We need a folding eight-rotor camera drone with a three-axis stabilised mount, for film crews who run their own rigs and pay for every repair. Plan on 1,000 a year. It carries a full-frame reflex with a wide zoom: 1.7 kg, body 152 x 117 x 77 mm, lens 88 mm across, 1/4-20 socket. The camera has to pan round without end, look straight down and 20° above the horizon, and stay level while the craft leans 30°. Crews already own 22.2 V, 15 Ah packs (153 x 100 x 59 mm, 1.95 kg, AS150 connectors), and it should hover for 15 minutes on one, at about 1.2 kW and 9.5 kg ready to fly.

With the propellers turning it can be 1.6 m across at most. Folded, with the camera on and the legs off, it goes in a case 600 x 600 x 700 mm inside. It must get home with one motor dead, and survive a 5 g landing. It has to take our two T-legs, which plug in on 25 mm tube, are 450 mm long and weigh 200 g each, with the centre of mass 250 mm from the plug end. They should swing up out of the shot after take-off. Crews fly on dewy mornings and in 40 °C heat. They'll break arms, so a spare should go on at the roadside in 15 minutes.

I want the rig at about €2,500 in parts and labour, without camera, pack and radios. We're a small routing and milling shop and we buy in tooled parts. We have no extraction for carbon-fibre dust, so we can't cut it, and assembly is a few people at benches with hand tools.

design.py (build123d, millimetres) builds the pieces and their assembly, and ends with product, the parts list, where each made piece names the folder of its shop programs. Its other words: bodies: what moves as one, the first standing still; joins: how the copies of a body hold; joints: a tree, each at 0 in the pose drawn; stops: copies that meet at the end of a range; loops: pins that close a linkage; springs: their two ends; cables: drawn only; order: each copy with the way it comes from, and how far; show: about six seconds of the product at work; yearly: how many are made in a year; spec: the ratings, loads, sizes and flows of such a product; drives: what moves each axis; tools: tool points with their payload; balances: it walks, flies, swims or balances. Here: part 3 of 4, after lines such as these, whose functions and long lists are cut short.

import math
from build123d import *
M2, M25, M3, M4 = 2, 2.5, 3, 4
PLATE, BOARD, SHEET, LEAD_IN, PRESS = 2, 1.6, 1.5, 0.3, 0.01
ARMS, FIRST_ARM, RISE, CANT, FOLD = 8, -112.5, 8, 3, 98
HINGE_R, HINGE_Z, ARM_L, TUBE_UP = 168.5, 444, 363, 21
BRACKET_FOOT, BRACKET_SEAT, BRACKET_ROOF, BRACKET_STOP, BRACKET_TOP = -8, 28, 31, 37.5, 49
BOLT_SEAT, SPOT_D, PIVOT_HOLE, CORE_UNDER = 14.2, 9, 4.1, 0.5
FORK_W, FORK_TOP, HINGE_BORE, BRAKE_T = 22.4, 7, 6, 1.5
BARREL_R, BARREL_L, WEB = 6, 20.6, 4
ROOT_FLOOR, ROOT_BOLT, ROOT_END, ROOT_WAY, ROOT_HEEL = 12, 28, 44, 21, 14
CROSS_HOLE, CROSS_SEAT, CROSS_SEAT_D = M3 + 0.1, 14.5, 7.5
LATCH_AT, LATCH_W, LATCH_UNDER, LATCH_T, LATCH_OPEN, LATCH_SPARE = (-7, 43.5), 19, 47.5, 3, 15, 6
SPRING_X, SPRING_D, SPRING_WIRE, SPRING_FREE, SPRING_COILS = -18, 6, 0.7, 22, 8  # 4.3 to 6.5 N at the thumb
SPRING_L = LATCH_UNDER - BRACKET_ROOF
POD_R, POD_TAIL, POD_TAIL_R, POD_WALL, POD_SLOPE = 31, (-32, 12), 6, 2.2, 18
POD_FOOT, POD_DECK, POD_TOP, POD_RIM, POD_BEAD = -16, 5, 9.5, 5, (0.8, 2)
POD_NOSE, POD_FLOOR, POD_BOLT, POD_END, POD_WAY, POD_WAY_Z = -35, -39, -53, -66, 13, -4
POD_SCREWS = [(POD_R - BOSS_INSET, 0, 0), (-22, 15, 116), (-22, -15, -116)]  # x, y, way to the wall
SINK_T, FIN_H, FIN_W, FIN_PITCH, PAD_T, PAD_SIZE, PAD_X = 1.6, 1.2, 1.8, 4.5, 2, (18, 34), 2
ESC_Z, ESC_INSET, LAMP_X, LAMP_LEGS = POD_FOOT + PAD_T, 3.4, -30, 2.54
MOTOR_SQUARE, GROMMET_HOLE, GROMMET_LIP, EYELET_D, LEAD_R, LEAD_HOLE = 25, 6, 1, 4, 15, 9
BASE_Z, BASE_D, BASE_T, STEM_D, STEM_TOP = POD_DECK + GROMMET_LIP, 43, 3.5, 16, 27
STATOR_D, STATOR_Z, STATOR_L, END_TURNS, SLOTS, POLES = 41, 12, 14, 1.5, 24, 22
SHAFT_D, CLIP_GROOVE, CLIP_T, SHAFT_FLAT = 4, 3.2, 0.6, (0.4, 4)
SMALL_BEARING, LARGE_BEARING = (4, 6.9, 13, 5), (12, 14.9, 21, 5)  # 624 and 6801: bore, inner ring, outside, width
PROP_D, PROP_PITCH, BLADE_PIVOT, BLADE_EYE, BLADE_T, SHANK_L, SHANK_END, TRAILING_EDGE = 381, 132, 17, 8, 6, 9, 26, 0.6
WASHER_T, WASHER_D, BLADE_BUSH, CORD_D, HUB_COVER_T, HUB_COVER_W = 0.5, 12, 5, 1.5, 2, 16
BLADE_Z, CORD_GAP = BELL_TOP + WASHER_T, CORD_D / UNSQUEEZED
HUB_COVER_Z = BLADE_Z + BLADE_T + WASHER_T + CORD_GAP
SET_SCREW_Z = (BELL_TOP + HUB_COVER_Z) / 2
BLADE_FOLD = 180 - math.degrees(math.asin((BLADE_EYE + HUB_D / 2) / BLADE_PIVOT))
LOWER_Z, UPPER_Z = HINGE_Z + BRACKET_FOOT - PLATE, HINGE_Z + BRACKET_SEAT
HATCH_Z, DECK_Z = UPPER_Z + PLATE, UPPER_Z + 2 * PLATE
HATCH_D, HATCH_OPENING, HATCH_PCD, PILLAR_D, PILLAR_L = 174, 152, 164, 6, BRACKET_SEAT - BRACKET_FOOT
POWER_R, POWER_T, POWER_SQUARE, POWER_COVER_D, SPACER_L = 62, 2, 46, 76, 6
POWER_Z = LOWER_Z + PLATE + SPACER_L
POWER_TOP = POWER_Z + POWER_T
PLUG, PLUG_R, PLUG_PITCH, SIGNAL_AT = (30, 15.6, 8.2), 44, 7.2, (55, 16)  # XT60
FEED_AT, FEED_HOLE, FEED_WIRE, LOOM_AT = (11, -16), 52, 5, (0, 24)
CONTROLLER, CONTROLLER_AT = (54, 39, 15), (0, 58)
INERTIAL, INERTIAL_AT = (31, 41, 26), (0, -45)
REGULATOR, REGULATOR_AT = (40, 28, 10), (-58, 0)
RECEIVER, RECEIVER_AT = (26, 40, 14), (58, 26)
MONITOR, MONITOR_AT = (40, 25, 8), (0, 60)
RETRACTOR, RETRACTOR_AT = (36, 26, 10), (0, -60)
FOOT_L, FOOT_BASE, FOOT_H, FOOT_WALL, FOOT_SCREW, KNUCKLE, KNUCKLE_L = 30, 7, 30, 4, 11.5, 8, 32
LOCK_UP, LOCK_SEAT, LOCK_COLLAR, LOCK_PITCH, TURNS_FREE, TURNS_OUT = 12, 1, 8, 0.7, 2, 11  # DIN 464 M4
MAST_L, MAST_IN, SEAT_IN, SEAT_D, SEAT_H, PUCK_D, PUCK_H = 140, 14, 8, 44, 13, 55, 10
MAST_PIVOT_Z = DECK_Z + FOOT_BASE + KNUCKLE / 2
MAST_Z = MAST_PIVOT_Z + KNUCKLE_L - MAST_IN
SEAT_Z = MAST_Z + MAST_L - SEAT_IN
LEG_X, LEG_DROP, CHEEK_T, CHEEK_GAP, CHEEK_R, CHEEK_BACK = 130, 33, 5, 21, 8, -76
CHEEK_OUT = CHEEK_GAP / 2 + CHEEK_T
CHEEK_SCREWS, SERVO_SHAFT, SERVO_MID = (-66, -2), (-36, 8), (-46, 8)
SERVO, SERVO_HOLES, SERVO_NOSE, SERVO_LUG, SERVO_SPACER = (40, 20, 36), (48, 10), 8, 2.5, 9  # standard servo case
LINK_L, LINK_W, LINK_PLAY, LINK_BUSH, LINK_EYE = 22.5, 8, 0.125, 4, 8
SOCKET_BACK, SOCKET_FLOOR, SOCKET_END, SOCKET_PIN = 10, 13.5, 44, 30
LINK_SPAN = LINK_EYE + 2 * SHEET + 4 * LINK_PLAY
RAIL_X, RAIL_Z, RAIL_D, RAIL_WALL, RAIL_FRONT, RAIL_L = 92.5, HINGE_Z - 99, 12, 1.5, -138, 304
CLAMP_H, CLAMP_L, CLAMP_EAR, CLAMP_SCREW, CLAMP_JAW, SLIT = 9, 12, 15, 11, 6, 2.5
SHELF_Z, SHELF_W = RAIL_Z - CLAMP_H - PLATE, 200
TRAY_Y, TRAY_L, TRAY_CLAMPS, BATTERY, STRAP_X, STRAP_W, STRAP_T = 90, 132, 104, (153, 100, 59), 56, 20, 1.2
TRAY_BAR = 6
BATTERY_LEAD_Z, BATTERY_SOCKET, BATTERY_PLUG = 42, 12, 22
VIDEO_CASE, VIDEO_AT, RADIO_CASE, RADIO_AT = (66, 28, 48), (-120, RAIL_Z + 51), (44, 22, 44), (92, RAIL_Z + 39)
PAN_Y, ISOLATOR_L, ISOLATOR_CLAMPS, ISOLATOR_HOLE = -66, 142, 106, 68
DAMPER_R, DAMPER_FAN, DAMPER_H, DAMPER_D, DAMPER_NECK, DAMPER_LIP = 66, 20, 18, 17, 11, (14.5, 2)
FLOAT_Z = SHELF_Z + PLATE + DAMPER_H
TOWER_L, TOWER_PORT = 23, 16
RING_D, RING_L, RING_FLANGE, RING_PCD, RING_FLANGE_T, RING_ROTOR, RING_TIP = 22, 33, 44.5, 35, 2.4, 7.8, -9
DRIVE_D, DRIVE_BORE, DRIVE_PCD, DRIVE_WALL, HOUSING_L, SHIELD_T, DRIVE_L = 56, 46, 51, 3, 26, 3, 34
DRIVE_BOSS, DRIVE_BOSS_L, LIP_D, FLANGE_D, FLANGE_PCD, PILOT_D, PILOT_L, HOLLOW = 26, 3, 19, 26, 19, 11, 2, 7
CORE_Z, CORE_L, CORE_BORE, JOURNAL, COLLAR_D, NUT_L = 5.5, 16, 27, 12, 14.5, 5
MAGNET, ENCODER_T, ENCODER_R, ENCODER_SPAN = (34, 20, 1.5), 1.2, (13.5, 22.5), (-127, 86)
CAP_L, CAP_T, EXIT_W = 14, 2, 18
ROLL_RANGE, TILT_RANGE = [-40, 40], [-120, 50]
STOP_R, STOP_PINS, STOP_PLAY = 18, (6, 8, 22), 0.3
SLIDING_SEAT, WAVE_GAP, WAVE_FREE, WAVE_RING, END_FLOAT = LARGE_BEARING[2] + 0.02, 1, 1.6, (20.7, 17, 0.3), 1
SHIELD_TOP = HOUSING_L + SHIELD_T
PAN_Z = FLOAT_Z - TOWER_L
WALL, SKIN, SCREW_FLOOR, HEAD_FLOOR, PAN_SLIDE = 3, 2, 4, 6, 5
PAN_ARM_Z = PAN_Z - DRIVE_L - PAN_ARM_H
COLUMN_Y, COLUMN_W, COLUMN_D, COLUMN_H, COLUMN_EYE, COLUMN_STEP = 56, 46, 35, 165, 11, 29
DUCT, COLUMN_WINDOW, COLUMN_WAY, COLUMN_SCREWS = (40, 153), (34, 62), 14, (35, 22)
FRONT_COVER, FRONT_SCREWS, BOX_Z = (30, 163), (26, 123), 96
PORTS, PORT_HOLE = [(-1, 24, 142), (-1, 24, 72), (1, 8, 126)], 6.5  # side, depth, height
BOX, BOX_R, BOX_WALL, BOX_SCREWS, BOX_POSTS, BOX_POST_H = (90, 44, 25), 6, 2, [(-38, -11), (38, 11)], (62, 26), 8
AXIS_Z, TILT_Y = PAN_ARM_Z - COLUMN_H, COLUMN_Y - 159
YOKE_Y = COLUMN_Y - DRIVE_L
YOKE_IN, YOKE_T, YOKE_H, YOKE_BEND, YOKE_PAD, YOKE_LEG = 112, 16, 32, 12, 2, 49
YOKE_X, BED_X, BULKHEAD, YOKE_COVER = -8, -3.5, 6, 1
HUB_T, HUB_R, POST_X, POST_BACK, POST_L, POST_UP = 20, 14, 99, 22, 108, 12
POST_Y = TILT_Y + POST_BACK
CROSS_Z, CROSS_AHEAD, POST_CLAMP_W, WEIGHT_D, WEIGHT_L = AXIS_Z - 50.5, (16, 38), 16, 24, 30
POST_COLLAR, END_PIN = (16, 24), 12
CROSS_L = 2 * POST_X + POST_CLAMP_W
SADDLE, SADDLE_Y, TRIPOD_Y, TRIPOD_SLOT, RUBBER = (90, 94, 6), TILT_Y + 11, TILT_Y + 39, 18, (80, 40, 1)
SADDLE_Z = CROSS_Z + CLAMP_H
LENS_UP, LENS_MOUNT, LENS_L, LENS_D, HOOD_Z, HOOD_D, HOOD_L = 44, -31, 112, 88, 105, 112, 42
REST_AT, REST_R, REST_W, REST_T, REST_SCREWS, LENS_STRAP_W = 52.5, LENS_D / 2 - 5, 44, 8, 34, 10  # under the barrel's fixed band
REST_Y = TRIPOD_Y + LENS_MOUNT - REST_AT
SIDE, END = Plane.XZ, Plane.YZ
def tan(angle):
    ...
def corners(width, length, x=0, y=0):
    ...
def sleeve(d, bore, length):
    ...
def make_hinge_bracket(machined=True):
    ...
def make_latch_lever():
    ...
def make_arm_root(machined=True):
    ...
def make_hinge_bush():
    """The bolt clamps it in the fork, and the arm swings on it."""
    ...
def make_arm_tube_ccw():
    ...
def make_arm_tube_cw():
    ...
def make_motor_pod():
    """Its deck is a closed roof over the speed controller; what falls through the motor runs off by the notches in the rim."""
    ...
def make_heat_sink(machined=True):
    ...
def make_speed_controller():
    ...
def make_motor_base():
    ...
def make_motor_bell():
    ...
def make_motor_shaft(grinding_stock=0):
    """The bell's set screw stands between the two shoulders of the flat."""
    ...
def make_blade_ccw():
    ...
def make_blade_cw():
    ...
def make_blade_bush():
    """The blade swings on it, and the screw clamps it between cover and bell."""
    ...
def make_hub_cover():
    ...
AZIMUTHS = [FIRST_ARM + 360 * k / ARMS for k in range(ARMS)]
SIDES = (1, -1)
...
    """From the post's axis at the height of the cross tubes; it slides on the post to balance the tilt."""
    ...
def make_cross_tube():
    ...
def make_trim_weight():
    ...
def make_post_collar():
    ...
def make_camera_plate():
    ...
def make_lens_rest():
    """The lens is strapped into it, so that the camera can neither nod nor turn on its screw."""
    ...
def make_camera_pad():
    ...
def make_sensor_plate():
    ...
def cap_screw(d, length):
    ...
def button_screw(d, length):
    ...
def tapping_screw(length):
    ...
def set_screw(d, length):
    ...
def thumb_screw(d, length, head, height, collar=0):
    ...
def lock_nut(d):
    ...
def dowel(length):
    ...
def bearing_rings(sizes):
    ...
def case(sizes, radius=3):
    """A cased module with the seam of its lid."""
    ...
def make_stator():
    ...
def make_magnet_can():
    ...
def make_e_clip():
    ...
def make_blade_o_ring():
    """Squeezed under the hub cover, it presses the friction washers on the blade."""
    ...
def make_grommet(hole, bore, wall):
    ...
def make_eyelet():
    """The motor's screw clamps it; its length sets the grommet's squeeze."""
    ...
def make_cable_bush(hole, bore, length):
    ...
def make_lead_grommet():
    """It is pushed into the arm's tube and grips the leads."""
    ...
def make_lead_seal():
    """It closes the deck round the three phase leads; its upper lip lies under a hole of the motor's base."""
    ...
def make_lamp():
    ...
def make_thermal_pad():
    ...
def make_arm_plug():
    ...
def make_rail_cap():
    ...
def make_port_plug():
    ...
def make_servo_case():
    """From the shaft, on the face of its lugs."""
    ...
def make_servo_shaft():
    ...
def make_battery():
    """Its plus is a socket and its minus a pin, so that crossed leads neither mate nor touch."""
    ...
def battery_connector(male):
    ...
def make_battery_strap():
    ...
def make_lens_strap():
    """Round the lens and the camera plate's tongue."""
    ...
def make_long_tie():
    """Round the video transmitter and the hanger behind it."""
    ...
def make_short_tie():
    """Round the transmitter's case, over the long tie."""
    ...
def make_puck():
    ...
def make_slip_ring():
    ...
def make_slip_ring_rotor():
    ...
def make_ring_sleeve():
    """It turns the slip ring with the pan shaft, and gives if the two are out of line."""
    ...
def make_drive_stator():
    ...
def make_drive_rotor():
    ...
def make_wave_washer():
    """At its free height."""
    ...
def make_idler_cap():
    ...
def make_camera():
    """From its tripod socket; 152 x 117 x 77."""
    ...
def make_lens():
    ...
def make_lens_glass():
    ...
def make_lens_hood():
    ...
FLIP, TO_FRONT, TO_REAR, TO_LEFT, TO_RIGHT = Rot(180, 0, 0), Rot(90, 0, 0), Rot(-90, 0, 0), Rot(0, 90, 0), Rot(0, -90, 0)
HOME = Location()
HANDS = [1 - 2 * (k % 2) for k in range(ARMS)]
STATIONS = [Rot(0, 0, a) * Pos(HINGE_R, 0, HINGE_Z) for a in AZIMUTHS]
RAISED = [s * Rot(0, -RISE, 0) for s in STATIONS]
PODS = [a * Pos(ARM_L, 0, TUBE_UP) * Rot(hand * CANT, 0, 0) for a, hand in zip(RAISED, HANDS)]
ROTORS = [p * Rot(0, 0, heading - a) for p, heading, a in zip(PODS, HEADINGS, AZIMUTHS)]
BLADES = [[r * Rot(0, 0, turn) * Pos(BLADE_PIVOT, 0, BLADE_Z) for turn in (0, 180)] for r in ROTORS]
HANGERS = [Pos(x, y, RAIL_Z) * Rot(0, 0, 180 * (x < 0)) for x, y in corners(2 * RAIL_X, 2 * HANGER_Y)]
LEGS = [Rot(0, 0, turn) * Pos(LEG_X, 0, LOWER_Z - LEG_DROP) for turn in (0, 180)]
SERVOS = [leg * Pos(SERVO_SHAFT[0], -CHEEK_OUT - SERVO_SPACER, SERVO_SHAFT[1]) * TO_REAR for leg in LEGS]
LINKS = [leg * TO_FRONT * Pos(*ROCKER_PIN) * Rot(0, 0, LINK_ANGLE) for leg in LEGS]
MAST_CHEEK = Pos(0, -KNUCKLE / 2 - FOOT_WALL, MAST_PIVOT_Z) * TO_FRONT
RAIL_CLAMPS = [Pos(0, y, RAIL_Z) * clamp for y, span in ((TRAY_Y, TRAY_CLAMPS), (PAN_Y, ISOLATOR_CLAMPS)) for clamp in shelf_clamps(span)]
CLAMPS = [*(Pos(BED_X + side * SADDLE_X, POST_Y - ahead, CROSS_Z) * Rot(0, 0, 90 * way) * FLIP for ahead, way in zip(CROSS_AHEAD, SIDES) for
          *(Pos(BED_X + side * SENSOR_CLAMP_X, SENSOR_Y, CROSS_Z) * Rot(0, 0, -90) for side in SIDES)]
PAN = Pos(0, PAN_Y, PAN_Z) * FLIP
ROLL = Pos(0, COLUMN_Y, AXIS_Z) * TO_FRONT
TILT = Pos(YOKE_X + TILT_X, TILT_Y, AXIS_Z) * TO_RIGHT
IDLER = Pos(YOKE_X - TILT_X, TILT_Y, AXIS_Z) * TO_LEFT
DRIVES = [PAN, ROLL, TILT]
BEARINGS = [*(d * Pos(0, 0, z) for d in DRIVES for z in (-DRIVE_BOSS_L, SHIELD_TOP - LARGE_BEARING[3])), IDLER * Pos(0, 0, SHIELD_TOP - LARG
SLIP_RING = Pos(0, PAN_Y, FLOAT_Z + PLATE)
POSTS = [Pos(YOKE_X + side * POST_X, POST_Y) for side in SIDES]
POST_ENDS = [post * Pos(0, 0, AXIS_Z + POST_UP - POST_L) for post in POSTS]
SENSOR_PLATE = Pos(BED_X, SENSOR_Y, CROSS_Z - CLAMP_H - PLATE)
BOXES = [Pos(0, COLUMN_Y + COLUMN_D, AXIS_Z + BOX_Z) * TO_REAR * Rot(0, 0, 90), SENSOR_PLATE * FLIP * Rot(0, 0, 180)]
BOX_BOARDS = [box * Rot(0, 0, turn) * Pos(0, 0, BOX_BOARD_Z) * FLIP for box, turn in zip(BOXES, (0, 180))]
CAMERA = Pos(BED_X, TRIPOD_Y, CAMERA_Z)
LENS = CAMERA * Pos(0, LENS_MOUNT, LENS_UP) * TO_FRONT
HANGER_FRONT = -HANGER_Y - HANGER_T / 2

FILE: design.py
VIDEO = Pos(VIDEO_AT[0], HANGER_FRONT - VIDEO_CASE[1] / 2, VIDEO_AT[1])
RADIO = Pos(RADIO_AT[0], HANGER_FRONT - RADIO_CASE[1] / 2, RADIO_AT[1])
BATTERY_PLUGS = [Pos(side * FEED_AT[0], TRAY_Y - BATTERY[1] / 2 - BATTERY_SOCKET, SHELF_Z + PLATE + BATTERY_LEAD_Z) * TO_FRONT for side in SIDES]


def spread(places, points, z=0, turn=HOME):
    return [place * Pos(p[0], p[1], z) * turn for place in places for p in points]


def placed(piece, places, local=HOME):
    return [place * local * piece for place in places]


if __name__ == "__main__":
    small_inner, small_outer = bearing_rings(SMALL_BEARING)
    large_inner, large_outer = bearing_rings(LARGE_BEARING)
    motor_bearings = [p * Pos(0, 0, z) for p in PODS for z in (BASE_Z, STEM_TOP - SMALL_BEARING[3])]
    all_blades = [b for pair in BLADES for b in pair]
    motor_holes = corners(MOTOR_SQUARE, MOTOR_SQUARE)
    cross_bolts = [place for arm, pod in zip(RAISED, PODS) for place in (arm * Pos(ROOT_BOLT, 0, TUBE_UP) * TO_FRONT, pod * Pos(POD_BOLT, 0) * FLIP)]
    servo_lugs = spread(SERVOS, corners(*SERVO_HOLES, SERVO_MID[0] - SERVO_SHAFT[0]), -SERVO_LUG, FLIP)
    link_eyes = spread(LINKS, [(0, 0), (LINK_L, 0)])
    column_ports = [Pos(side * COLUMN_W / 2, COLUMN_Y + y, AXIS_Z + z) * Rot(0, 90 * side, 0) for side, y, z in PORTS]
    assembly = Compound(children=[
        Pos(0, 0, LOWER_Z) * make_lower_plate(),  # Lower plate-1
        Pos(0, 0, UPPER_Z) * make_upper_plate(),  # Upper plate-1
        Pos(0, 0, LOWER_Z + PLATE) * make_grommet(FEED_HOLE, FEED_HOLE - 3, PLATE),  # Feed grommet-1
        *placed(make_hinge_bracket(), STATIONS),  # Hinge bracket
        *placed(cap_screw(M3, 8), spread([HOME], BRACKET_HOLES, LOWER_Z, FLIP) + spread([HOME], BRACKET_HOLES, HATCH_Z)),  # Frame screw
        *placed(sleeve(PILLAR_D, M3, PILLAR_L), spread([HOME], HATCH_HOLES, LOWER_Z + PLATE)),  # Pillar
        *placed(cap_screw(M3, 8), spread([HOME], HATCH_HOLES, LOWER_Z, FLIP)),  # Pillar screw
        Pos(0, 0, HATCH_Z) * make_hatch(),  # Hatch-1
        *placed(cap_screw(M3, 10), spread([HOME], HATCH_HOLES, DECK_Z)),  # Hatch screw
        *placed(cap_screw(M4, 35), STATIONS, Pos(0, -BOLT_SEAT) * TO_FRONT),  # Hinge bolt
        *placed(lock_nut(M4), STATIONS, Pos(0, BOLT_SEAT) * TO_REAR),  # Hinge nut
        *placed(make_hinge_bush(), STATIONS, TO_FRONT),  # Hinge bush
        *placed(sleeve(2 * BARREL_R, HINGE_BORE, BRAKE_T), [s * turn for s in STATIONS for turn in (TO_FRONT, TO_REAR)], Pos(0, 0, FORK_W / 2 - BRAKE_T)),  # Hinge washer
        *placed(make_latch_lever(), STATIONS),  # Latch lever
        *placed(dowel(28), STATIONS, Pos(LATCH_AT[0], 14, LATCH_AT[1]) * TO_FRONT),  # Latch pin
        *placed(sleeve(SPRING_D, SPRING_D - 2 * SPRING_WIRE, SPRING_L), STATIONS, Pos(SPRING_X, 0, BRACKET_ROOF)),  # Latch spring
        *placed(make_arm_root(), RAISED),  # Arm root
        *placed(make_arm_tube_ccw(), RAISED[0::2], Pos(ROOT_FLOOR, 0, TUBE_UP)),  # Arm tube CCW
        *placed(make_arm_tube_cw(), RAISED[1::2], Pos(ROOT_FLOOR, 0, TUBE_UP)),  # Arm tube CW
        *placed(cap_screw(M3, 35), cross_bolts, Pos(0, 0, CROSS_SEAT)),  # Arm bolt
        *placed(lock_nut(M3), cross_bolts, FLIP * Pos(0, 0, CROSS_SEAT)),  # Arm nut
        *placed(make_lead_grommet(), RAISED, Pos(ROOT_BOLT + 6, 0, TUBE_UP)),  # Lead grommet
        *placed(make_motor_pod(), PODS),  # Motor pod
        *placed(make_lead_seal(), PODS, Pos(-LEAD_R, 0, POD_DECK)),  # Lead seal
        *placed(make_speed_controller(), PODS, Pos(0, 0, ESC_Z)),  # Speed controller
        *placed(make_lamp(), PODS, Pos(LAMP_X, 0, ESC_Z) * FLIP),  # Lamp
        *placed(make_thermal_pad(), PODS, Pos(PAD_X, 0, POD_FOOT)),  # Thermal pad
        *placed(make_heat_sink(), PODS, Pos(0, 0, POD_FOOT)),  # Heat sink
        *placed(tapping_screw(13), spread(PODS, POD_SCREWS, POD_FOOT - SINK_T, FLIP)),  # Pod screw
        *placed(make_grommet(GROMMET_HOLE, EYELET_D, POD_WALL), spread(PODS, motor_holes, POD_DECK)),  # Motor grommet
        *placed(make_eyelet(), spread(PODS, motor_holes, POD_DECK - POD_WALL - GROMMET_LIP)),  # Motor eyelet
        *placed(button_screw(M3, 8), spread(PODS, motor_holes, POD_DECK - POD_WALL - GROMMET_LIP - WASHER_T, FLIP)),  # Motor screw
        *placed(make_motor_base(), PODS),  # Motor base
        *placed(make_stator(), PODS),  # Motor stator
        *placed(small_outer, motor_bearings),  # Motor bearing outer
        *placed(small_inner, motor_bearings),  # Motor bearing inner
        *placed(sleeve(SHAFT_D + 2, SHAFT_D + 0.2, STEM_TOP - BASE_Z - 2 * SMALL_BEARING[3]), PODS, Pos(0, 0, BASE_Z + SMALL_BEARING[3])),  # Bearing spacer
        *placed(make_magnet_can(), ROTORS),  # Motor rotor
        *placed(make_motor_bell(), ROTORS),  # Motor bell
        *placed(make_motor_shaft(), ROTORS),  # Motor shaft
        *placed(set_screw(M3, 5), ROTORS, Pos(0, SHAFT_FLAT[0] - SHAFT_D / 2 - 5, SET_SCREW_Z) * TO_FRONT),  # Bell set screw
        *placed(make_e_clip(), PODS, Pos(0, 0, BASE_Z - CLIP_T)),  # Shaft clip
        *placed(make_blade_ccw(), [b for pair in BLADES[0::2] for b in pair]),  # Propeller blade CCW
        *placed(make_blade_cw(), [b for pair in BLADES[1::2] for b in pair]),  # Propeller blade CW
        *placed(sleeve(WASHER_D, BLADE_BUSH + 0.3, WASHER_T), [b * Pos(0, 0, z) for pair in BLADES for z in (-WASHER_T, BLADE_T) for b in pair]),  # Friction washer
        *placed(make_blade_bush(), all_blades, Pos(0, 0, -WASHER_T)),  # Blade bush
        *placed(make_blade_o_ring(), all_blades, Pos(0, 0, BLADE_T + WASHER_T + CORD_GAP / 2)),  # Blade O-ring
        *placed(make_hub_cover(), ROTORS, Pos(0, 0, HUB_COVER_Z)),  # Hub cover
        *placed(cap_screw(M3, 14), all_blades, Pos(0, 0, HUB_COVER_Z + HUB_COVER_T - BLADE_Z)),  # Propeller screw
        Pos(0, 0, POWER_Z) * make_power_board(),  # Power board-1
        *placed(make_arm_plug(), [Rot(0, 0, a) for a in AZIMUTHS], Pos(PLUG_R, 0, POWER_TOP)),  # Arm plug
        Pos(0, 0, POWER_TOP + SPACER_L) * make_power_cover(),  # Power cover-1
        *placed(sleeve(6, M3 + 0.2, SPACER_L), spread([HOME], POWER_HOLES, LOWER_Z + PLATE) + spread([HOME], POWER_HOLES, POWER_TOP)),  # Board spacer
        *placed(cap_screw(M3, 25), spread([HOME], POWER_HOLES, POWER_TOP + SPACER_L + PLATE)),  # Power bolt
        *placed(lock_nut(M3), spread([HOME], POWER_HOLES, LOWER_Z, FLIP)),  # Power nut
        Pos(*CONTROLLER_AT, DECK_Z) * case(CONTROLLER),  # Flight controller-1
        Pos(*INERTIAL_AT, DECK_Z) * case(INERTIAL),  # Inertial unit-1
        Pos(*REGULATOR_AT, DECK_Z) * case(REGULATOR),  # Regulator-1
        Pos(*RECEIVER_AT, DECK_Z) * case(RECEIVER),  # Receiver-1
        Pos(*MONITOR_AT, LOWER_Z) * FLIP * case(MONITOR),  # Cell monitor-1
        Pos(*RETRACTOR_AT, LOWER_Z) * FLIP * case(RETRACTOR),  # Retract controller-1
        Pos(0, 0, DECK_Z) * make_mast_foot(),  # Mast foot-1
        *placed(cap_screw(M3, 8), spread([HOME], FOOT_HOLES, HATCH_Z, FLIP)),  # Foot screw
        Pos(0, 0, MAST_PIVOT_Z) * make_mast_knuckle(),  # Mast knuckle-1
        MAST_CHEEK * cap_screw(M3, 20),  # Mast bolt-1
        Pos(0, KNUCKLE / 2, MAST_PIVOT_Z) * TO_REAR * sleeve(7, M3 + 0.2, WASHER_T),  # Mast washer-1
        Pos(0, KNUCKLE / 2 + WASHER_T, MAST_PIVOT_Z) * TO_REAR * lock_nut(M3),  # Mast nut-1
        MAST_CHEEK * Pos(0, LOCK_UP, -LOCK_SEAT) * thumb_screw(M4, 10, 16, 9.5, 6),  # Mast screw-1
        Pos(0, 0, MAST_Z) * make_mast(),  # Mast-1
        Pos(0, 0, SEAT_Z) * make_puck_seat(),  # Puck seat-1
        Pos(0, 0, SEAT_Z + SEAT_H) * make_puck(),  # GPS puck-1
        *placed(make_leg_cheek(), spread(LEGS, [(0, -way * (CHEEK_GAP + CHEEK_T) / 2) for way in SIDES])),  # Retract cheek
        *placed(cap_screw(M25, 8), spread([HOME], CHEEK_HOLES, LOWER_Z + PLATE)),  # Cheek screw
        *placed(make_leg_socket(), LEGS),  # Retract socket
        *placed(cap_screw(M4, 40), LEGS, Pos(0, -CHEEK_OUT) * TO_FRONT),  # Retract bolt
        *placed(lock_nut(M4), LEGS, Pos(0, CHEEK_OUT) * TO_REAR),  # Retract nut
        *placed(cap_screw(M3, 35), LEGS, Pos(SOCKET_PIN, -CROSS_SEAT) * TO_FRONT),  # Leg screw
        *placed(lock_nut(M3), LEGS, Pos(SOCKET_PIN, CROSS_SEAT) * TO_REAR),  # Leg nut
        *placed(make_servo_case(), SERVOS),  # Servo case
        *placed(make_servo_shaft(), SERVOS, Rot(0, 0, -CRANK_UP)),  # Servo shaft
        *placed(sleeve(6, M3 + 0.2, SERVO_SPACER), servo_lugs, Pos(0, 0, -SERVO_LUG - SERVO_SPACER)),  # Servo spacer
        *placed(sleeve(7, M3 + 0.2, WASHER_T), servo_lugs),  # Servo washer
        *placed(cap_screw(M3, 16), servo_lugs, Pos(0, 0, WASHER_T)),  # Servo screw
        *placed(make_leg_crank(), SERVOS, Pos(0, 0, SERVO_SPACER + CHEEK_OUT) * Rot(0, 0, -CRANK_UP)),  # Retract crank
        *placed(dowel(30), LEGS, TO_FRONT * Pos(CRANK_STOP.X, CRANK_STOP.Y, -15)),  # Crank stop
        *placed(make_leg_link(), [link * Pos(0, 0, side * (LINK_EYE / 2 + LINK_PLAY + SHEET / 2) - SHEET / 2) for link in LINKS for side in SIDES]),  # Retract link
        *placed(sleeve(LINK_BUSH, M3 + 0.1, LINK_SPAN), link_eyes, Pos(0, 0, -LINK_SPAN / 2)),  # Link bush
        *placed(button_screw(M3, 16), link_eyes, Pos(0, 0, LINK_SPAN / 2)),  # Crank screw
        *placed(lock_nut(M3), link_eyes, Pos(0, 0, -LINK_SPAN / 2) * FLIP),  # Crank nut
        *placed(make_rail_hanger(), HANGERS),  # Rail hanger
        *placed(cap_screw(M3, 8), spread([HOME], HANGER_HOLES, LOWER_Z + PLATE)),  # Hanger screw
        *placed(cap_screw(M3, 12), HANGERS, Pos(CLAMP_SCREW, 0, 1 - CLAMP_JAW) * FLIP),  # Rail screw
        *placed(make_rail(), [Pos(side * RAIL_X, RAIL_FRONT, RAIL_Z) for side in SIDES], TO_REAR),  # Rail
        *placed(make_rail_cap(), [Pos(side * RAIL_X, y, RAIL_Z) * turn for side in SIDES for y, turn in ((RAIL_FRONT, TO_FRONT), (RAIL_FRONT + RAIL_L, TO_REAR))]),  # Rail cap
        *placed(make_rail_clamp(), RAIL_CLAMPS),  # Rail clamp
        *placed(cap_screw(M3, 14), RAIL_CLAMPS, Pos(*PINCH_AT, -CLAMP_H) * FLIP),  # Pinch screw
        *placed(cap_screw(M3, 8), RAIL_CLAMPS, Pos(*FIXING_AT, -CLAMP_H - PLATE) * FLIP),  # Shelf screw
        *placed(make_tube_clamp(), CLAMPS),  # Tube clamp
        *placed(cap_screw(M3, 16), CLAMPS, Pos(CLAMP_SCREW, 0, -CLAMP_H - PLATE) * FLIP),  # Clamp screw
        Pos(0, TRAY_Y, SHELF_Z) * make_battery_tray(),  # Battery tray-1
        Pos(0, TRAY_Y + (TRAY_L - TRAY_BAR) / 2, SHELF_Z - TRAY_BAR / 2) * make_tray_bar(),  # Tray bar-1
        Pos(0, TRAY_Y, SHELF_Z + PLATE) * make_battery(),  # Battery-1
        *placed(make_battery_strap(), [Pos(side * STRAP_X, TRAY_Y, SHELF_Z) for side in SIDES], END.location),  # Battery strap
        BATTERY_PLUGS[0] * battery_connector(True),  # Battery plug-1
        BATTERY_PLUGS[1] * battery_connector(False),  # Battery socket-1
        VIDEO * Pos(0, 0, -VIDEO_CASE[2] / 2) * case(VIDEO_CASE),  # Video transmitter-1
        VIDEO * Pos(0, VIDEO_CASE[1] / 2) * make_long_tie(),  # Cable tie-1
        VIDEO * Pos(0, VIDEO_CASE[1] / 2) * END.location * make_short_tie(),  # Short tie-1
        RADIO * Pos(0, 0, -RADIO_CASE[2] / 2) * case(RADIO_CASE),  # Data radio-1
        Pos(0, PAN_Y, SHELF_Z) * make_fixed_plate(),  # Fixed plate-1
        *placed(make_damper(), spread([Pos(0, PAN_Y)], DAMPER_HOLES, FLOAT_Z - DAMPER_H / 2)),  # Damper
        Pos(0, PAN_Y, FLOAT_Z) * make_floating_plate(),  # Floating plate-1
        SLIP_RING * make_slip_ring(),  # Slip ring-1
        SLIP_RING * make_slip_ring_rotor(),  # Slip ring rotor-1
        SLIP_RING * make_ring_sleeve(),  # Ring sleeve-1
        *placed(cap_screw(M4, 10), spread([SLIP_RING], RING_HOLES, RING_FLANGE_T)),  # Slip ring screw
        *placed(lock_nut(M4), spread([SLIP_RING], RING_HOLES, -PLATE, FLIP)),  # Slip ring nut
        Pos(0, PAN_Y, PAN_Z) * make_pan_tower(),  # Pan tower-1
        *placed(cap_screw(M25, 30), spread([SLIP_RING, ROLL * FLIP * Pos(0, 0, COLUMN_EYE + CAP_L)], DRIVE_HOLES)),  # Drive bolt
        *placed(make_drive_housing(), DRIVES),  # Drive housing
        *placed(make_drive_stator(), DRIVES),  # Drive stator
        *placed(make_drive_rotor(), DRIVES),  # Drive rotor
        *placed(make_end_shield(), DRIVES),  # End shield
        *placed(button_screw(M25, 10), spread([PAN, ROLL, TILT * Pos(0, 0, WALL)], DRIVE_HOLES, SHIELD_TOP)),  # Shield screw
        *placed(dowel(STOP_PINS[0]), spread([ROLL], STOP_HOLES[2:], HOUSING_L - 1)),  # Roll stop pin
        *placed(dowel(STOP_PINS[1]), spread([TILT], STOP_HOLES[:2], DRIVE_L - STOP_PLAY, FLIP)),  # Tilt stop pin
        ROLL * Pos(*ROLL_PIN, SHIELD_TOP + STOP_PLAY) * dowel(STOP_PINS[2]),  # Yoke pin-1

        TILT * Pos(*TILT_PIN, SHIELD_TOP + WALL + STOP_PLAY) * dowel(STOP_PINS[0]),  # Tilt pin-1
        *placed(make_wave_washer(), DRIVES, Pos(0, 0, SHIELD_TOP - LARGE_BEARING[3] - WAVE_GAP / 2)),  # Wave washer
        *placed(large_outer, BEARINGS),  # Drive bearing outer
        *placed(large_inner, BEARINGS),  # Drive bearing inner
        *placed(make_drive_shaft(), DRIVES),  # Drive shaft
        *placed(make_cable_bush(HOLLOW, HOLLOW - 1, 5), [*spread(DRIVES, [(0, 0)], DRIVE_L + PILOT_L), PAN * Pos(0, DRIVE_D / 2, -TOWER_PORT) * TO_REAR]),  # Cable bush
        *placed(make_ring_nut(), DRIVES, Pos(0, 0, -DRIVE_BOSS_L) * FLIP),  # Ring nut
        *placed(sleeve(*MAGNET), DRIVES, Pos(0, 0, -DRIVE_BOSS_L - 1) * FLIP),  # Encoder magnet
        *placed(make_encoder_board(), DRIVES, FLIP),  # Encoder board
        *placed(cap_screw(M2, 4), spread(DRIVES, ENCODER_HOLES, -ENCODER_T, FLIP)),  # Encoder screw
        *placed(cap_screw(M3, 8), spread([*DRIVES, IDLER], FLANGE_HOLES, DRIVE_L + SCREW_FLOOR)),  # Flange screw
        Pos(0, PAN_Y, PAN_ARM_Z) * make_pan_arm(),  # Pan arm-1
        Pos(0, PAN_Y, PAN_ARM_Z - SHEET) * make_pan_arm_cover(),  # Pan arm cover-1
        Pos(0, COLUMN_Y, AXIS_Z) * make_column(),  # Column-1
        Pos(0, COLUMN_Y + COLUMN_D / 2, PAN_ARM_Z) * make_cable_bush(COLUMN_WAY, COLUMN_WAY - 2, COLUMN_H - DUCT[1]),  # Column bush-1
        *placed(cap_screw(M3, 12), spread([Pos(0, PAN_Y + COLUMN_MID)], corners(*COLUMN_SCREWS), PAN_ARM_Z + HEAD_FLOOR)),  # Column screw
        ROLL * Pos(0, sum(FRONT_COVER) / 2) * make_column_cover(),  # Column cover-1
        *placed(button_screw(M25, 6), spread([Pos(0, PAN_Y)], UNDER_HOLES, PAN_ARM_Z - SHEET, FLIP) + spread([ROLL], FRONT_HOLES, SHEET)),  # Cover screw
        *placed(make_port_plug(), column_ports + [box * BOX_SIDE for box in BOXES]),  # Port plug
        *placed(make_encoder_cap(), [ROLL * Pos(0, 0, -COLUMN_EYE), TILT]),  # Encoder cap
        *placed(cap_screw(M25, 20), spread([TILT], DRIVE_HOLES, -CAP_L, FLIP)),  # Cap screw
        *placed(make_board_box(), BOXES),  # Board box
        *placed(tapping_screw(9.5), spread([BOXES[0] * Pos(0, 0, -SKIN), BOXES[1] * Pos(0, 0, -PLATE)], BOX_SCREWS, 0, FLIP)),  # Box screw
        BOX_BOARDS[0] * make_gimbal_board(),  # Gimbal board-1
        BOX_BOARDS[1] * make_gyro_board(),  # Gyro board-1
        *placed(tapping_screw(9.5), spread(BOX_BOARDS, corners(*BOX_POSTS), BOARD)),  # Board screw
        Pos(0, YOKE_Y, AXIS_Z) * make_yoke_beam(),  # Yoke beam-1
        Pos(0, YOKE_Y, AXIS_Z - YOKE_H / 2 - YOKE_COVER) * make_yoke_cover(),  # Yoke cover-1
        Pos(YOKE_X + YOKE_IN, TILT_Y, AXIS_Z) * TO_LEFT * make_motor_arm(),  # Motor arm-1
        Pos(YOKE_X - YOKE_IN, TILT_Y, AXIS_Z) * TO_RIGHT * make_idler_arm(),  # Idler arm-1
        Pos(YOKE_X - YOKE_IN - YOKE_T, TILT_Y, AXIS_Z) * TO_RIGHT * make_idler_cap(),  # Idler cap-1
        *placed(button_screw(M3, 8), spread([Pos(0, YOKE_Y, AXIS_Z)], TONGUE_HOLES, YOKE_H / 2)),  # Yoke screw
        IDLER * make_idler_shaft(),  # Idler shaft-1
        *placed(make_cradle_hub(), [TILT, IDLER], Pos(0, 0, DRIVE_L)),  # Cradle hub
        *placed(make_post(), POSTS, Pos(0, 0, AXIS_Z)),  # Post
        *placed(dowel(HUB_T), [TILT, IDLER], Pos(0, POST_BACK, DRIVE_L)),  # Post pin
        *placed(make_post_clamp(), [post * Pos(0, 0, CROSS_Z) * Rot(0, 90 - 90 * side, 0) for post, side in zip(POSTS, SIDES)]),  # Post clamp
        *placed(cap_screw(M3, 16), [post * Pos(side * POST_CLAMP_W / 2, CLAMP_SCREW, CROSS_Z) * Rot(0, 90 * side, 0) for post, side in zip(POSTS, SIDES)]),  # Post screw
        *placed(make_cross_tube(), [Pos(YOKE_X - CROSS_L / 2, POST_Y - ahead, CROSS_Z) for ahead in CROSS_AHEAD], TO_LEFT),  # Cross tube
        POST_ENDS[1] * make_trim_weight(),  # Trim weight-1
        POST_ENDS[1] * Pos(-WEIGHT_D / 2, 0, END_PIN) * TO_LEFT * dowel(WEIGHT_D),  # Weight pin-1
        POST_ENDS[0] * make_post_collar(),  # Post collar-1
        POST_ENDS[0] * Pos(-POST_COLLAR[0] / 2, 0, END_PIN) * TO_LEFT * dowel(POST_COLLAR[0]),  # Collar pin-1
        Pos(BED_X, SADDLE_Y, SADDLE_Z) * make_camera_plate(),  # Camera plate-1
        Pos(BED_X, REST_Y, SADDLE_Z + SADDLE[2]) * make_lens_rest(),  # Lens rest-1
        *placed(cap_screw(M3, 8), spread([Pos(BED_X, SADDLE_Y)], REST_HOLES, SADDLE_Z + M3, FLIP)),  # Rest screw
        CAMERA * Pos(0, 0, -RUBBER[2]) * make_camera_pad(),  # Camera pad-1
        SENSOR_PLATE * make_sensor_plate(),  # Sensor plate-1
        Pos(BED_X, TRIPOD_Y, SADDLE_Z) * FLIP * thumb_screw(6.35, 12, 18, 8),  # Camera screw-1
        CAMERA * make_camera(),  # Camera-1
        LENS * make_lens(),  # Lens-1
        LENS * make_lens_glass(),  # Lens glass-1
        LENS * Pos(0, 0, HOOD_Z) * make_lens_hood(),  # Lens hood-1
        LENS * Pos(0, 0, REST_AT) * make_lens_strap(),  # Lens strap-1
    ])


# ---------------------------------------------------------------- product

UP, DOWN, OUT, IN, REAR, FRONT = (0, 0, 1), (0, 0, -1), (1, 0, 0), (-1, 0, 0), (0, 1, 0), (0, -1, 0)
ALLOY, DIE_CAST, NYLON, SHEET_ALLOY = "aluminium 6061-T6", "aluminium A380", "PA6-GF30", "aluminium 5052-H32"
CARBON = "phenolic laminate"
BLACK, WEAVE, MOULDED, PALE, RED = "black anodised", "#2b2e36 plastic", "#1e2026 plastic", "anodised aluminium", "#c8281e plastic"


def at(place, x=0, y=0, z=0):
    return list((place * Pos(x, y, z)).position)


def way(place, direction):
    return list(Vector(at(place, *direction)) - place.position)


def copies(name, count=1, unit=0):
    """The copies of a piece that belong to one of several equal units."""
    return [f"{name}-{unit * count + i + 1}" for i in range(count)]


def made(folder, material, finish):
    return {"folder": folder, "material": material, "finish": finish}


def bought(name, material, finish, grams, **more):
    return {"bought": name, "material": material, "finish": finish, "grams": grams, **more}


def thread(male, d, pitch, start, end):
    return [{"male": male, "d": d, "pitch": pitch, "from": start, "to": end}]


def put(names, direction=None, travel=30, place=HOME):
    step = {"put": [names] if isinstance(names, str) else names}
    return {**step, "from": way(place, direction), "travel": travel} if direction else step


def group(name, *steps):
    return {"group": name, "steps": list(steps)}


def hinge(name, on, moves, point, axis, **more):
    return {"name": name, "type": "hinge", "on": on, "moves": moves, "at": point, "axis": axis, **more}


def run(body, place, *points):
    return [(body, Vector(at(place, *p))) for p in points]


def lead(d, colour, route):
    """A cable along straight runs, with a bend of 3.2 diameters at each corner."""
    ways = [(b - a).normalized() for (_, a), (_, b) in zip(route, route[1:])]
    through = [[route[0][0], list(route[0][1]), list(ways[0])]]
    for (body, corner), before, after in zip(route[1:], ways, ways[1:]):
        reach = max(3.2 * d * tan(before.get_angle(after) / 2), d)
        through += [[body, list(corner - before * reach), list(before)], [body, list(corner + after * reach), list(after)]]
    return {"d": d, "finish": f"{colour} rubber", "through": [*through, [route[-1][0], list(route[-1][1]), list(ways[-1])]]}


SERVO_NAME, RING_NAME = "standard servo 6 V 2 N m with metal gears and a 25-tooth spline", "capsule slip ring 22 mm, 18 circuits of 2 A"
CAMERA_NAME = "full-frame reflex camera kit with its own cell, zoom lens and petal hood"
MOTOR_NAME, TORQUER_NAME = "frameless brushless outrunner motor 4114, 400 rpm/V, 22.2 V 500 W", "frameless torque motor 46 x 16, 22.2 V 20 W, 15 ohm, 0.5 N m"
STANDARD = {
    "ISO4762 M3x8": ["Frame screw", "Foot screw", "Hanger screw", "Flange screw", "Pillar screw", "Shelf screw", "Rest screw"],
    "ISO4762 M3x10": ["Hatch screw"], "ISO4762 M4x10": ["Slip ring screw"], "ISO7089 M3": ["Servo washer"], "NYLON M3": ["Mast washer"], "ORING 5x1.5": ["Blade O-ring"],
    "ISO4762 M3x12": ["Rail screw", "Column screw"], "ISO4762 M3x14": ["Propeller screw", "Pinch screw"], "ISO4762 M3x16": ["Clamp screw", "Post screw", "Servo screw"],
    "ISO4762 M3x20": ["Mast bolt"], "ISO4762 M3x25": ["Power bolt"], "ISO4762 M3x35": ["Arm bolt", "Leg screw"],
    "ISO4762 M4x35": ["Hinge bolt"], "ISO4762 M4x40": ["Retract bolt"], "ISO4762 M2x4": ["Encoder screw"], "ISO4762 M2.5x8": ["Cheek screw"],
    "ISO4762 M2.5x20": ["Cap screw"], "ISO4762 M2.5x30": ["Drive bolt"], "ISO7380 M2.5x6": ["Cover screw"], "ISO7380 M2.5x10": ["Shield screw"],
    "ISO7380 M3x8": ["Motor screw", "Yoke screw"], "ISO7380 M3x16": ["Crank screw"], "ISO4026 M3x5": ["Bell set screw"],
    "TAPPING 2.2x9.5": ["Board screw", "Box screw"], "TAPPING 2.2x13": ["Pod screw"], "ISO10511 M3": ["Power nut", "Crank nut", "Arm nut", "Mast nut", "Leg nut"],
    "ISO10511 M4": ["Hinge nut", "Retract nut", "Slip ring nut"], "ISO2338 3x16": ["Collar pin"], "ISO2338 3x20": ["Post pin"],
    "ISO2338 3x24": ["Weight pin"], "ISO2338 3x28": ["Latch pin"],
    "DIN6799 3.2": ["Shaft clip"], "BEARING 624": ["Motor bearing outer", "Motor bearing inner"], "BEARING 6801": ["Drive bearing outer", "Drive bearing inner"]}
pieces = {
    "Lower plate": made("lower_plate", CARBON, WEAVE),
    "Upper plate": made("upper_plate", CARBON, WEAVE),
    "Hatch": made("hatch", CARBON, WEAVE),
    "Hinge bracket": made("hinge_bracket", DIE_CAST, "#23262e paint"),
    "Hinge bush": made("hinge_bush", "stainless steel 303", "stainless steel"),
    "Latch lever": made("latch_lever", NYLON, RED),
    "Latch spring": made("latch_spring", "stainless steel 304", "stainless steel"),
    "Arm root": made("arm_root", NYLON, MOULDED),
    "Arm tube CCW": made("arm_tube_ccw", CARBON, WEAVE),
    "Arm tube CW": made("arm_tube_cw", CARBON, WEAVE),
    "Motor pod": made("motor_pod", NYLON, MOULDED),
    "Speed controller": made("speed_controller", "FR4", "green plastic"),
    "Heat sink": made("heat_sink", DIE_CAST, "aluminium"),
    "Motor base": made("motor_base", ALLOY, BLACK),
    "Motor bell": made("motor_bell", ALLOY, BLACK),
    "Motor shaft": made("motor_shaft", "stainless steel 420", "stainless steel"),
    "Propeller blade CCW": made("blade_ccw", NYLON, MOULDED),
    "Propeller blade CW": made("blade_cw", NYLON, MOULDED),
    "Blade bush": made("blade_bush", "stainless steel 303", "stainless steel"),
    "Hub cover": made("hub_cover", SHEET_ALLOY, BLACK),
    "Power board": made("power_board", "FR4", "black plastic"),
    "Power cover": made("power_cover", CARBON, WEAVE),
    "Mast foot": made("mast_foot", ALLOY, BLACK),
    "Mast knuckle": made("mast_knuckle", ALLOY, BLACK),
    "Mast": made("mast", "aluminium 7075-T6", PALE),
    "Puck seat": made("puck_seat", ALLOY, PALE),
    "Retract cheek": made("leg_cheek", ALLOY, BLACK),
    "Retract socket": made("leg_socket", NYLON, MOULDED),
    "Retract crank": made("leg_crank", NYLON, MOULDED),
    "Retract link": made("leg_link", SHEET_ALLOY, "aluminium"),
    "Rail hanger": made("rail_hanger", ALLOY, BLACK),
    "Rail": made("rail", CARBON, WEAVE),
    "Rail clamp": made("rail_clamp", "aluminium 6063-T6", BLACK),
    "Tube clamp": made("tube_clamp", "aluminium 6063-T6", BLACK),
    "Battery tray": made("battery_tray", CARBON, "#9a9ca4 plastic"),
    "Tray bar": made("tray_bar", CARBON, WEAVE),
    "Fixed plate": made("fixed_plate", CARBON, WEAVE),
    "Damper": made("damper", "silicone", "#e9e6d2 rubber"),
    "Floating plate": made("floating_plate", CARBON, WEAVE),
    "Pan tower": made("pan_tower", ALLOY, BLACK),
    "Drive housing": made("drive_housing", ALLOY, BLACK),
    "End shield": made("end_shield", ALLOY, BLACK),
    "Drive shaft": {**made("drive_shaft", "aluminium 7075-T6", "aluminium"),
                    "threads": thread(True, JOURNAL, 1, [0, 0, -DRIVE_BOSS_L - NUT_L], [0, 0, -DRIVE_BOSS_L - 0.5])},
    "Ring nut": {**made("ring_nut", "brass C360", "brass"), "threads": thread(False, JOURNAL, 1, [0, 0, 0], [0, 0, NUT_L])},
    "Encoder board": made("encoder_board", "FR4", "green plastic"),
    "Pan arm": made("pan_arm", ALLOY, BLACK),
    "Pan arm cover": made("pan_arm_cover", SHEET_ALLOY, PALE),
    "Column": made("column", ALLOY, BLACK),
    "Column cover": made("column_cover", SHEET_ALLOY, PALE),
    "Encoder cap": made("encoder_cap", ALLOY, BLACK),
    "Board box": made("board_box", "ASA", MOULDED),
    "Gimbal board": made("gimbal_board", "FR4", "green plastic"),
    "Gyro board": made("gyro_board", "FR4", "green plastic"),
    "Yoke beam": made("yoke_beam", ALLOY, BLACK),
    "Yoke cover": made("yoke_cover", SHEET_ALLOY, BLACK),
    "Motor arm": made("motor_arm", ALLOY, BLACK),
    "Idler arm": made("idler_arm", ALLOY, BLACK),
    "Idler shaft": made("idler_shaft", "aluminium 7075-T6", "aluminium"),
    "Cradle hub": made("cradle_hub", ALLOY, BLACK),
    "Post": made("post", CARBON, WEAVE),
    "Post clamp": made("post_clamp", ALLOY, BLACK),
    "Cross tube": made("cross_tube", CARBON, WEAVE),
    "Trim weight": made("trim_weight", "free-cutting steel 11SMnPb30", "blackened steel"),
    "Post collar": made("post_collar", ALLOY, BLACK),
    "Camera plate": made("camera_plate", ALLOY, BLACK),
    "Lens rest": made("lens_rest", ALLOY, BLACK),
    "Camera pad": made("camera_pad", "rubber EPDM", "black rubber"),
    "Sensor plate": made("sensor_plate", CARBON, WEAVE),
    **{piece: {"bought": name} for name, uses in STANDARD.items() for piece in uses},
    **{piece: bought(f"hardened dowel 3 m6 x {length} to ISO 8734", "steel", "steel", round(0.055 * length, 1))
       for piece, length in zip(("Crank stop", "Tilt pin", "Roll stop pin", "Tilt stop pin", "Yoke pin"), (30, STOP_PINS[0], *STOP_PINS))},
    "Lamp": {"bought": "LED 3", "finish": "red plastic"},
    "Thermal pad": bought("self-adhesive thermal pad 18 x 34 x 2.5", "rubber", "grey rubber", 3),
    "Motor grommet": bought("rubber grommet 4 mm, for a 6 mm hole", "rubber", "black rubber", 0.15),
    "Motor eyelet": bought("flanged spacer 3.1 x 4 x 4.2, flange 8", "aluminium", "aluminium", 0.12),
    "Lead grommet": bought("rubber strain-relief grommet for a 22 mm bore", "rubber", "black rubber", 2),
    "Lead seal": bought("three-wire rubber grommet for a 7 mm hole", "rubber", "black rubber", 0.2),
    "Hinge washer": bought("EPDM washer 6 x 12 x 1.5, 70 Shore A", "rubber", "black rubber", 0.15),  # the pair brakes the arm with about 1.1 N m
    "Motor stator": bought(MOTOR_NAME, "copper", "copper", 82),
    "Motor rotor": bought(MOTOR_NAME, "steel", "chrome", 37),
    "Bearing spacer": bought("aluminium spacer 4.2 x 6 x 11", "aluminium", "aluminium", 0.45),
    "Friction washer": bought("PTFE friction washer 5.3 x 12 x 0.5", "PTFE", "white plastic", 0.1),
    "Arm plug": bought("XT60 keyed plug in its board socket, 60 A", "PA6", "yellow plastic", 7),
    "Pillar": bought("round standoff M3 x 36, tapped", "aluminium", BLACK, 2.2, threads=thread(False, M3, 0.5, [0, 0, 0], [0, 0, PILLAR_L])),
    "Cell monitor": bought("6S voltage and temperature sensor module, 5 V 0.1 W", "ABS", "black plastic", 8),
    "Board spacer": bought("nylon spacer 3.2 x 6 x 6", "PA6", "white plastic", 0.15),
    "Flight controller": bought("flight controller module 5 V 3 W", "aluminium", "#8c9096 paint", 70),
    "Inertial unit": bought("inertial sensor module 5 V 1 W", "aluminium", "#8c9096 paint", 60),
    "Regulator": bought("power regulator module 22.2 V to 5 V, 3 A", "aluminium", "#8c9096 paint", 30),
    "Retract controller": bought("two-servo retract controller with its own regulator, 22.2 V to 6 V, 8 A", "ABS", "black plastic", 14),
    "Receiver": bought("radio receiver 2.4 GHz 5 V", "ABS", "black plastic", 15),
    "GPS puck": bought("GPS and compass module 55 mm, 5 V", "ABS", "#30343c plastic", 35),
    "Mast screw": bought("knurled thumb screw with collar, DIN 464 M4 x 10", "steel", "blackened steel", 8, threads=thread(True, M4, LOCK_PITCH, [0, 0, 0], [0, 0, -10])),
    "Servo case": bought(SERVO_NAME, "ABS", "black plastic", 55),
    "Servo shaft": bought(SERVO_NAME, "steel", "steel", 3),
    "Servo spacer": bought("aluminium spacer 3.2 x 6 x 9", "aluminium", "aluminium", 0.5),
    "Link bush": bought("hardened steel spacer bush 3.1 x 4 x 11.5", "steel", "steel", 0.45),
    "Rail cap": bought("rubber end cap for 12 mm tube", "rubber", "black rubber", 2),
    "Battery": bought("lithium polymer battery 6S 22.2 V 15 Ah 15C with AS150 socket (plus) and plug (minus)", "PVC", "#d8343c plastic", 1950),
    "Battery strap": bought("hook-and-loop strap 20 mm", "fabric", "black fabric", 7),
    "Battery plug": bought("AS150 anti-spark plug, 7 mm", "brass", RED, 12),
    "Battery socket": bought("AS150 socket, 7 mm", "brass", "black plastic", 10),
    "Video transmitter": bought("video transmitter 5.8 GHz, 7 to 26 V 6 W", "ABS", "white plastic", 90),
    "Data radio": bought("data radio 900 MHz, 7 to 26 V 2 W", "ABS", "white plastic", 45),
    "Cable tie": bought("nylon cable tie 3 x 250", "PA6", "black plastic", 1, flexible=True),
    "Short tie": bought("nylon cable tie 3 x 180", "PA6", "black plastic", 0.7, flexible=True),
    "Slip ring": bought(RING_NAME, "ABS", "black plastic", 22),
    "Slip ring rotor": bought(RING_NAME, "ABS", "black plastic", 4),
    "Ring sleeve": bought("rubber reducing sleeve 7.5 to 6", "rubber", "black rubber", 1),
    "Drive stator": bought(TORQUER_NAME, "copper", "copper", 85),
    "Drive rotor": bought(TORQUER_NAME, "steel", "steel", 35),
    "Encoder magnet": bought("encoder ring magnet 34 x 20 x 1.5, two poles", "steel", "dark grey paint", 5),
    "Wave washer": bought("bearing preload wave washer 17 x 20.7 x 0.3, 1.6 free, 25 N at 1", "spring steel", "steel", 0.25, flexible=True),
    "Idler cap": bought("rubber blanking plug 19", "rubber", "black rubber", 0.8),
    "Feed grommet": bought("rubber grommet for a 52 mm hole", "rubber", "black rubber", 1.5),
    "Cable bush": bought("rubber cable bush for a 7 mm bore", "rubber", "black rubber", 0.2),
    "Column bush": bought("rubber cable bush for a 14 mm bore", "rubber", "black rubber", 0.8),
    "Port plug": bought("rubber blanking plug 6.5", "rubber", "black rubber", 0.7),
    "Camera screw": bought("knurled camera screw 1/4-20 x 12", "steel", "stainless steel", 14, threads=thread(True, 6.35, 1.27, [0, 0, 0], [0, 0, -12])),
    "Lens strap": bought("hook-and-loop strap 10 mm", "fabric", "black fabric", 3),
    "Camera": bought(CAMERA_NAME, "ABS", "#1b1d23 plastic", 950, threads=thread(False, 6.35, 1.27, [0, 0, 0], [0, 0, 7])),
    "Lens": bought(CAMERA_NAME, "ABS", "#262932 plastic", 590),
    "Lens glass": bought(CAMERA_NAME, "glass", "#16323a plastic", 50),
    "Lens hood": bought(CAMERA_NAME, "ABS", "#14151a plastic", 35),
}

bodies, joins, joints, stops, loops, springs, drives, cables = {"frame": []}, [], [], [], [], [], [], []
arm_steps, latch_steps, blade_steps, retract_steps = [], [], [], []

for k, (station, raised, pod, hand) in enumerate(zip(STATIONS, RAISED, PODS, HANDS)):
    n, spin = k + 1, "CCW" if hand > 0 else "CW"
    bracket, lever, root, shell, esc, lamp, sink, base, stator, can, bell, shaft, hub = (f"{name}-{n}" for name in (
        "Hinge bracket", "Latch lever", "Arm root", "Motor pod", "Speed controller", "Lamp", "Heat sink", "Motor base", "Motor stator", "Motor rotor",
        "Motor bell", "Motor shaft", "Hub cover"))
    tube, blades, washers = f"Arm tube {spin}-{k // 2 + 1}", copies(f"Propeller blade {spin}", 2, k // 2), copies("Friction washer", 4, k)
    outers, inners = copies("Motor bearing outer", 2, k), copies("Motor bearing inner", 2, k)
    bolts, nuts, brakes = (copies(name, 2, k) for name in ("Arm bolt", "Arm nut", "Hinge washer"))
    arm, rotor, latch = f"arm {n}", f"rotor {n}", f"latch {n}"
    bodies[arm] = [root, tube, shell, esc, lamp, sink, base, stator, *bolts, *nuts, *brakes, f"Thermal pad-{n}", f"Lead grommet-{n}", f"Lead seal-{n}", *outers,
                   *copies("Pod screw", 3, k), *copies("Motor grommet", 4, k), *copies("Motor eyelet", 4, k), *copies("Motor screw", 4, k)]
    bodies[rotor] = [bell, can, shaft, hub, f"Bell set screw-{n}", f"Shaft clip-{n}", f"Bearing spacer-{n}", *inners, *washers,
                     *copies("Blade bush", 2, k), *copies("Blade O-ring", 2, k), *copies("Propeller screw", 2, k)]
    bodies[latch] = [lever]
    joins += [[tube, root, "glue"], [tube, shell, "glue"], [shaft, bell, "press"], [f"Lead seal-{n}", shell, "snap"], [lamp, esc, "solder"],
              [stator, base, "glue"], [can, bell, "glue"], *([o, base, "press"] for o in outers),
              [f"Thermal pad-{n}", esc, "glue"], [f"Lead grommet-{n}", tube, "press"], [f"Latch pin-{n}", bracket, "press"], [f"Arm plug-{n}", "Power board-1", "solder"]]
    joints += [hinge(latch, "frame", latch, at(station, LATCH_AT[0], 0, LATCH_AT[1]), way(station, FRONT), range=[0, LATCH_OPEN]),
               hinge(f"fold {n}", "frame", arm, at(station), way(station, REAR), range=[0, FOLD], holds_by=[lever, root], lifted=True,
                     after={latch: LATCH_OPEN, "pan": 180, "roll": ROLL_RANGE[1]}),
               hinge(rotor, arm, rotor, at(pod, z=STATOR_Z), way(pod, (0, 0, hand)))]
    stops += [{"joint": latch, "at": 0, "between": [lever, root]}, {"joint": latch, "at": LATCH_OPEN, "between": [lever, bracket]},
              {"joint": f"fold {n}", "at": 0, "between": [root, bracket]}, {"joint": f"fold {n}", "at": FOLD, "between": [root, "Lower plate-1"]}]
    for letter, piece, place, washer in zip("ab", blades, BLADES[k], washers[2:]):
        name = f"blade {n}{letter}"
        bodies[name] = [piece]
        joints.append(hinge(name, rotor, name, at(place, z=BLADE_T / 2), way(place, UP), range=[-BLADE_FOLD, BLADE_FOLD], holds_by=[washer, piece]))
    springs.append({"copy": f"Latch spring-{n}", "from": ["frame", at(station, SPRING_X, 0, BRACKET_ROOF)], "to": [latch, at(station, SPRING_X, 0, LATCH_UNDER)]})
    drives.append({"joint": rotor, "by": [stator, can], "rated": 0.3, "peak": 0.5, "speed": 8900 * 6})
    arm_steps += [
        group(f"bell {n}", put(bell), put(can, DOWN, 10, pod), put(shaft, UP, 40, pod), put(f"Bell set screw-{n}", FRONT, 22, ROTORS[k])),
        group(f"motor {n}", put(base), put([outers[0], inners[0]], DOWN, 10, pod), put(f"Bearing spacer-{n}", UP, 20, pod),
              put([outers[1], inners[1]], UP, 10, pod), put(stator, UP, 22, pod), put(f"@bell {n}", UP, 30, pod), put(f"Shaft clip-{n}", IN, 30, pod)),
        group(f"controller {n}", put(esc), put(lamp, DOWN, 10, pod)),
        group(f"whole arm {n}", put(shell), put([*copies("Motor grommet", 4, k), f"Lead seal-{n}"], UP, 15, pod),
              put(tube, IN, 35, pod), put(bolts[1], DOWN, 38, pod), put(nuts[1], UP, 10, pod), put(f"Lead grommet-{n}", IN, 30, raised),
              put(root, IN, 40, raised), put(bolts[0], FRONT, 38, raised), put(nuts[0], REAR, 10, raised),
              put(f"@motor {n}", UP, 20, pod), put(copies("Motor eyelet", 4, k), DOWN, 30, pod), put(copies("Motor screw", 4, k), DOWN, 30, pod),
              put(f"@controller {n}", DOWN, 20, pod), put(f"Thermal pad-{n}", DOWN, 10, pod), put(sink, DOWN, 10, pod), put(copies("Pod screw", 3, k), DOWN, 15, pod),
              put(f"Hinge bush-{n}", FRONT, 25, raised), put(brakes[0], FRONT, 10, raised), put(brakes[1], REAR, 10, raised)),
        put(f"@whole arm {n}", OUT, 30, station), put(f"Hinge bolt-{n}", FRONT, 38, station), put(f"Hinge nut-{n}", REAR, 12, station)]
    latch_steps += [put(f"Latch spring-{n}", UP, 25), put(lever, UP, 25), put(f"Latch pin-{n}", REAR, 32, station)]
    blade_steps += [put(layer, UP, 16, pod) for layer in (copies("Blade bush", 2, k), washers[:2], blades, washers[2:], copies("Blade O-ring", 2, k), hub,
                                                          copies("Propeller screw", 2, k))]

for k, (leg, servo, link) in enumerate(zip(LEGS, SERVOS, LINKS)):
    n = k + 1
    bushes, cheeks, links, screws, nuts = (copies(name, 2, k) for name in ("Link bush", "Retract cheek", "Retract link", "Crank screw", "Crank nut"))
    socket, crank, pin, unit = f"Retract socket-{n}", f"Retract crank-{n}", f"Crank stop-{n}", [f"Servo case-{n}", f"Servo shaft-{n}"]
    bodies[f"socket {n}"] = [socket, bushes[0], screws[0], nuts[0], f"Leg screw-{n}", f"Leg nut-{n}"]
    bodies[f"crank {n}"] = [crank, unit[1], bushes[1], screws[1], nuts[1]]
    joins += [[unit[1], crank, "press"], *([pin, cheek, "press"] for cheek in cheeks)]
    joints += [hinge(f"retract {n}", "frame", f"crank {n}", at(servo, z=SERVO_SPACER), way(leg, FRONT), range=[0, CRANK_SWING]),
               hinge(f"socket {n}", "frame", f"socket {n}", at(leg), way(leg, REAR))]
    for letter, piece, side in zip("ab", links, SIDES):
        name, z = f"link {n}{letter}", side * (LINK_EYE + LINK_SPAN) / 4
        bodies[name] = [piece]
        joints.append(hinge(name, f"crank {n}", name, at(link, LINK_L, 0, z), way(leg, REAR)))
        loops.append({"between": [name, f"socket {n}"], "at": at(link, z=z), "axis": way(leg, REAR)})
    stops.append({"joint": f"retract {n}", "at": CRANK_SWING, "between": [crank, pin]})
    drives.append({"joint": f"retract {n}", "by": unit, "rated": 0.7, "peak": 2, "speed": 22})
    retract_steps += [
        group(f"linked socket {n}", put(links[1]), put(bushes, FRONT, 12, leg), put([socket, crank], FRONT, 20, leg), put(links[0], FRONT, 20, leg),
              put(screws, FRONT, 20, leg), put(nuts, REAR, 10, leg)),
        group(f"retract unit {n}", put(cheeks[0]), put(f"@linked socket {n}", REAR, 30, leg), put(cheeks[1], REAR, 20, leg),
              put(f"Retract bolt-{n}", FRONT, 45, leg), put(f"Retract nut-{n}", REAR, 15, leg), put(pin, REAR, 35, leg),
              put(copies("Servo spacer", 4, k), FRONT, 10, leg), put(unit, FRONT, 20, leg),
              put(copies("Servo washer", 4, k), FRONT, 40, leg), put(copies("Servo screw", 4, k), FRONT, 45, leg),
              put(f"Leg screw-{n}", FRONT, 38, leg), put(f"Leg nut-{n}", REAR, 10, leg)),
        put(f"@retract unit {n}", DOWN, 20)]


SHIELD_PINS = [[], copies("Roll stop pin", 2), copies("Tilt stop pin", 2)]


def drive_pieces(k):
    """The fixed and the turning copies of one gimbal drive."""
    n = k + 1
    fixed = [f"Drive housing-{n}", f"Drive stator-{n}", f"End shield-{n}", f"Encoder board-{n}", f"Wave washer-{n}", *copies("Drive bearing outer", 2, k),
             *copies("Shield screw", 4, k), *copies("Encoder screw", 2, k), *SHIELD_PINS[k]]
    turning = [f"Drive shaft-{n}", f"Drive rotor-{n}", f"Ring nut-{n}", f"Encoder magnet-{n}", f"Cable bush-{n}",
               *copies("Drive bearing inner", 2, k), *copies("Flange screw", 4, k)]
    return fixed, turning


drive_steps = []
for k, (name, place) in enumerate(zip(("pan", "roll", "tilt"), DRIVES)):
    n, outers, inners = k + 1, copies("Drive bearing outer", 2, k), copies("Drive bearing inner", 2, k)
    housing, shield, shaft = f"Drive housing-{n}", f"End shield-{n}", f"Drive shaft-{n}"
    joins += [[f"Drive stator-{n}", housing, "glue"], [f"Drive rotor-{n}", shaft, "glue"], [f"Encoder magnet-{n}", f"Ring nut-{n}", "glue"],
              [outers[0], housing, "press"], [f"Cable bush-{n}", shaft, "press"], *([pin, shield, "press"] for pin in SHIELD_PINS[k])]
    drives.append({"joint": name, "by": [f"Drive stator-{n}", f"Drive rotor-{n}"], "rated": 0.5, "peak": 0.64, "speed": 60 if name == "roll" else 120})
    drive_steps.append(group(
        f"{name} drive", put(housing), put(f"Drive stator-{n}", UP, 30, place), put([outers[0], inners[0]], DOWN, 10, place),
        put(f"Encoder board-{n}", DOWN, 10, place), put(copies("Encoder screw", 2, k), DOWN, 10, place), put(f"Drive rotor-{n}", UP, 30, place),
        put(shield, UP, 10, place), put(f"Wave washer-{n}", UP, 10, place), put([outers[1], inners[1]], UP, 10, place),
        *([put("Motor arm-1", UP, 50, place)] if name == "tilt" else []),
        put(copies("Shield screw", 4, k) + SHIELD_PINS[k], UP, 15, place), put(shaft, UP, 45, place), put(f"Cable bush-{n}", UP, 15, place),
        put(f"Encoder magnet-{n}", DOWN, 10, place), put(f"Ring nut-{n}", DOWN, 10, place)))

bodies["mast"], bodies["mast lock"] = ["Mast knuckle-1", "Mast-1", "Puck seat-1", "GPS puck-1"], ["Mast screw-1"]
bodies["pan link"] = ["Pan arm-1", "Pan arm cover-1", "Column-1", "Column cover-1", "Encoder cap-1", "Board box-1", "Gimbal board-1", "Slip ring rotor-1",
                      *drive_pieces(0)[1], *drive_pieces(1)[0], *copies("Column screw", 4), *copies("Cover screw", 8), *copies("Port plug", 4),
                      *copies("Drive bolt", 4, 1), *copies("Box screw", 2), *copies("Board screw", 4), "Column bush-1", "Ring sleeve-1"]
bodies["yoke"] = ["Yoke beam-1", "Motor arm-1", "Idler arm-1", "Encoder cap-2", "Drive bearing outer-7", *drive_pieces(1)[1], *drive_pieces(2)[0],
                  *copies("Yoke screw", 4), *copies("Cap screw", 4), "Yoke cover-1", "Idler cap-1", "Yoke pin-1"]
CLAMP_NAMES, CLAMP_SCREWS = copies("Tube clamp", len(CLAMPS)), copies("Clamp screw", len(CLAMPS))
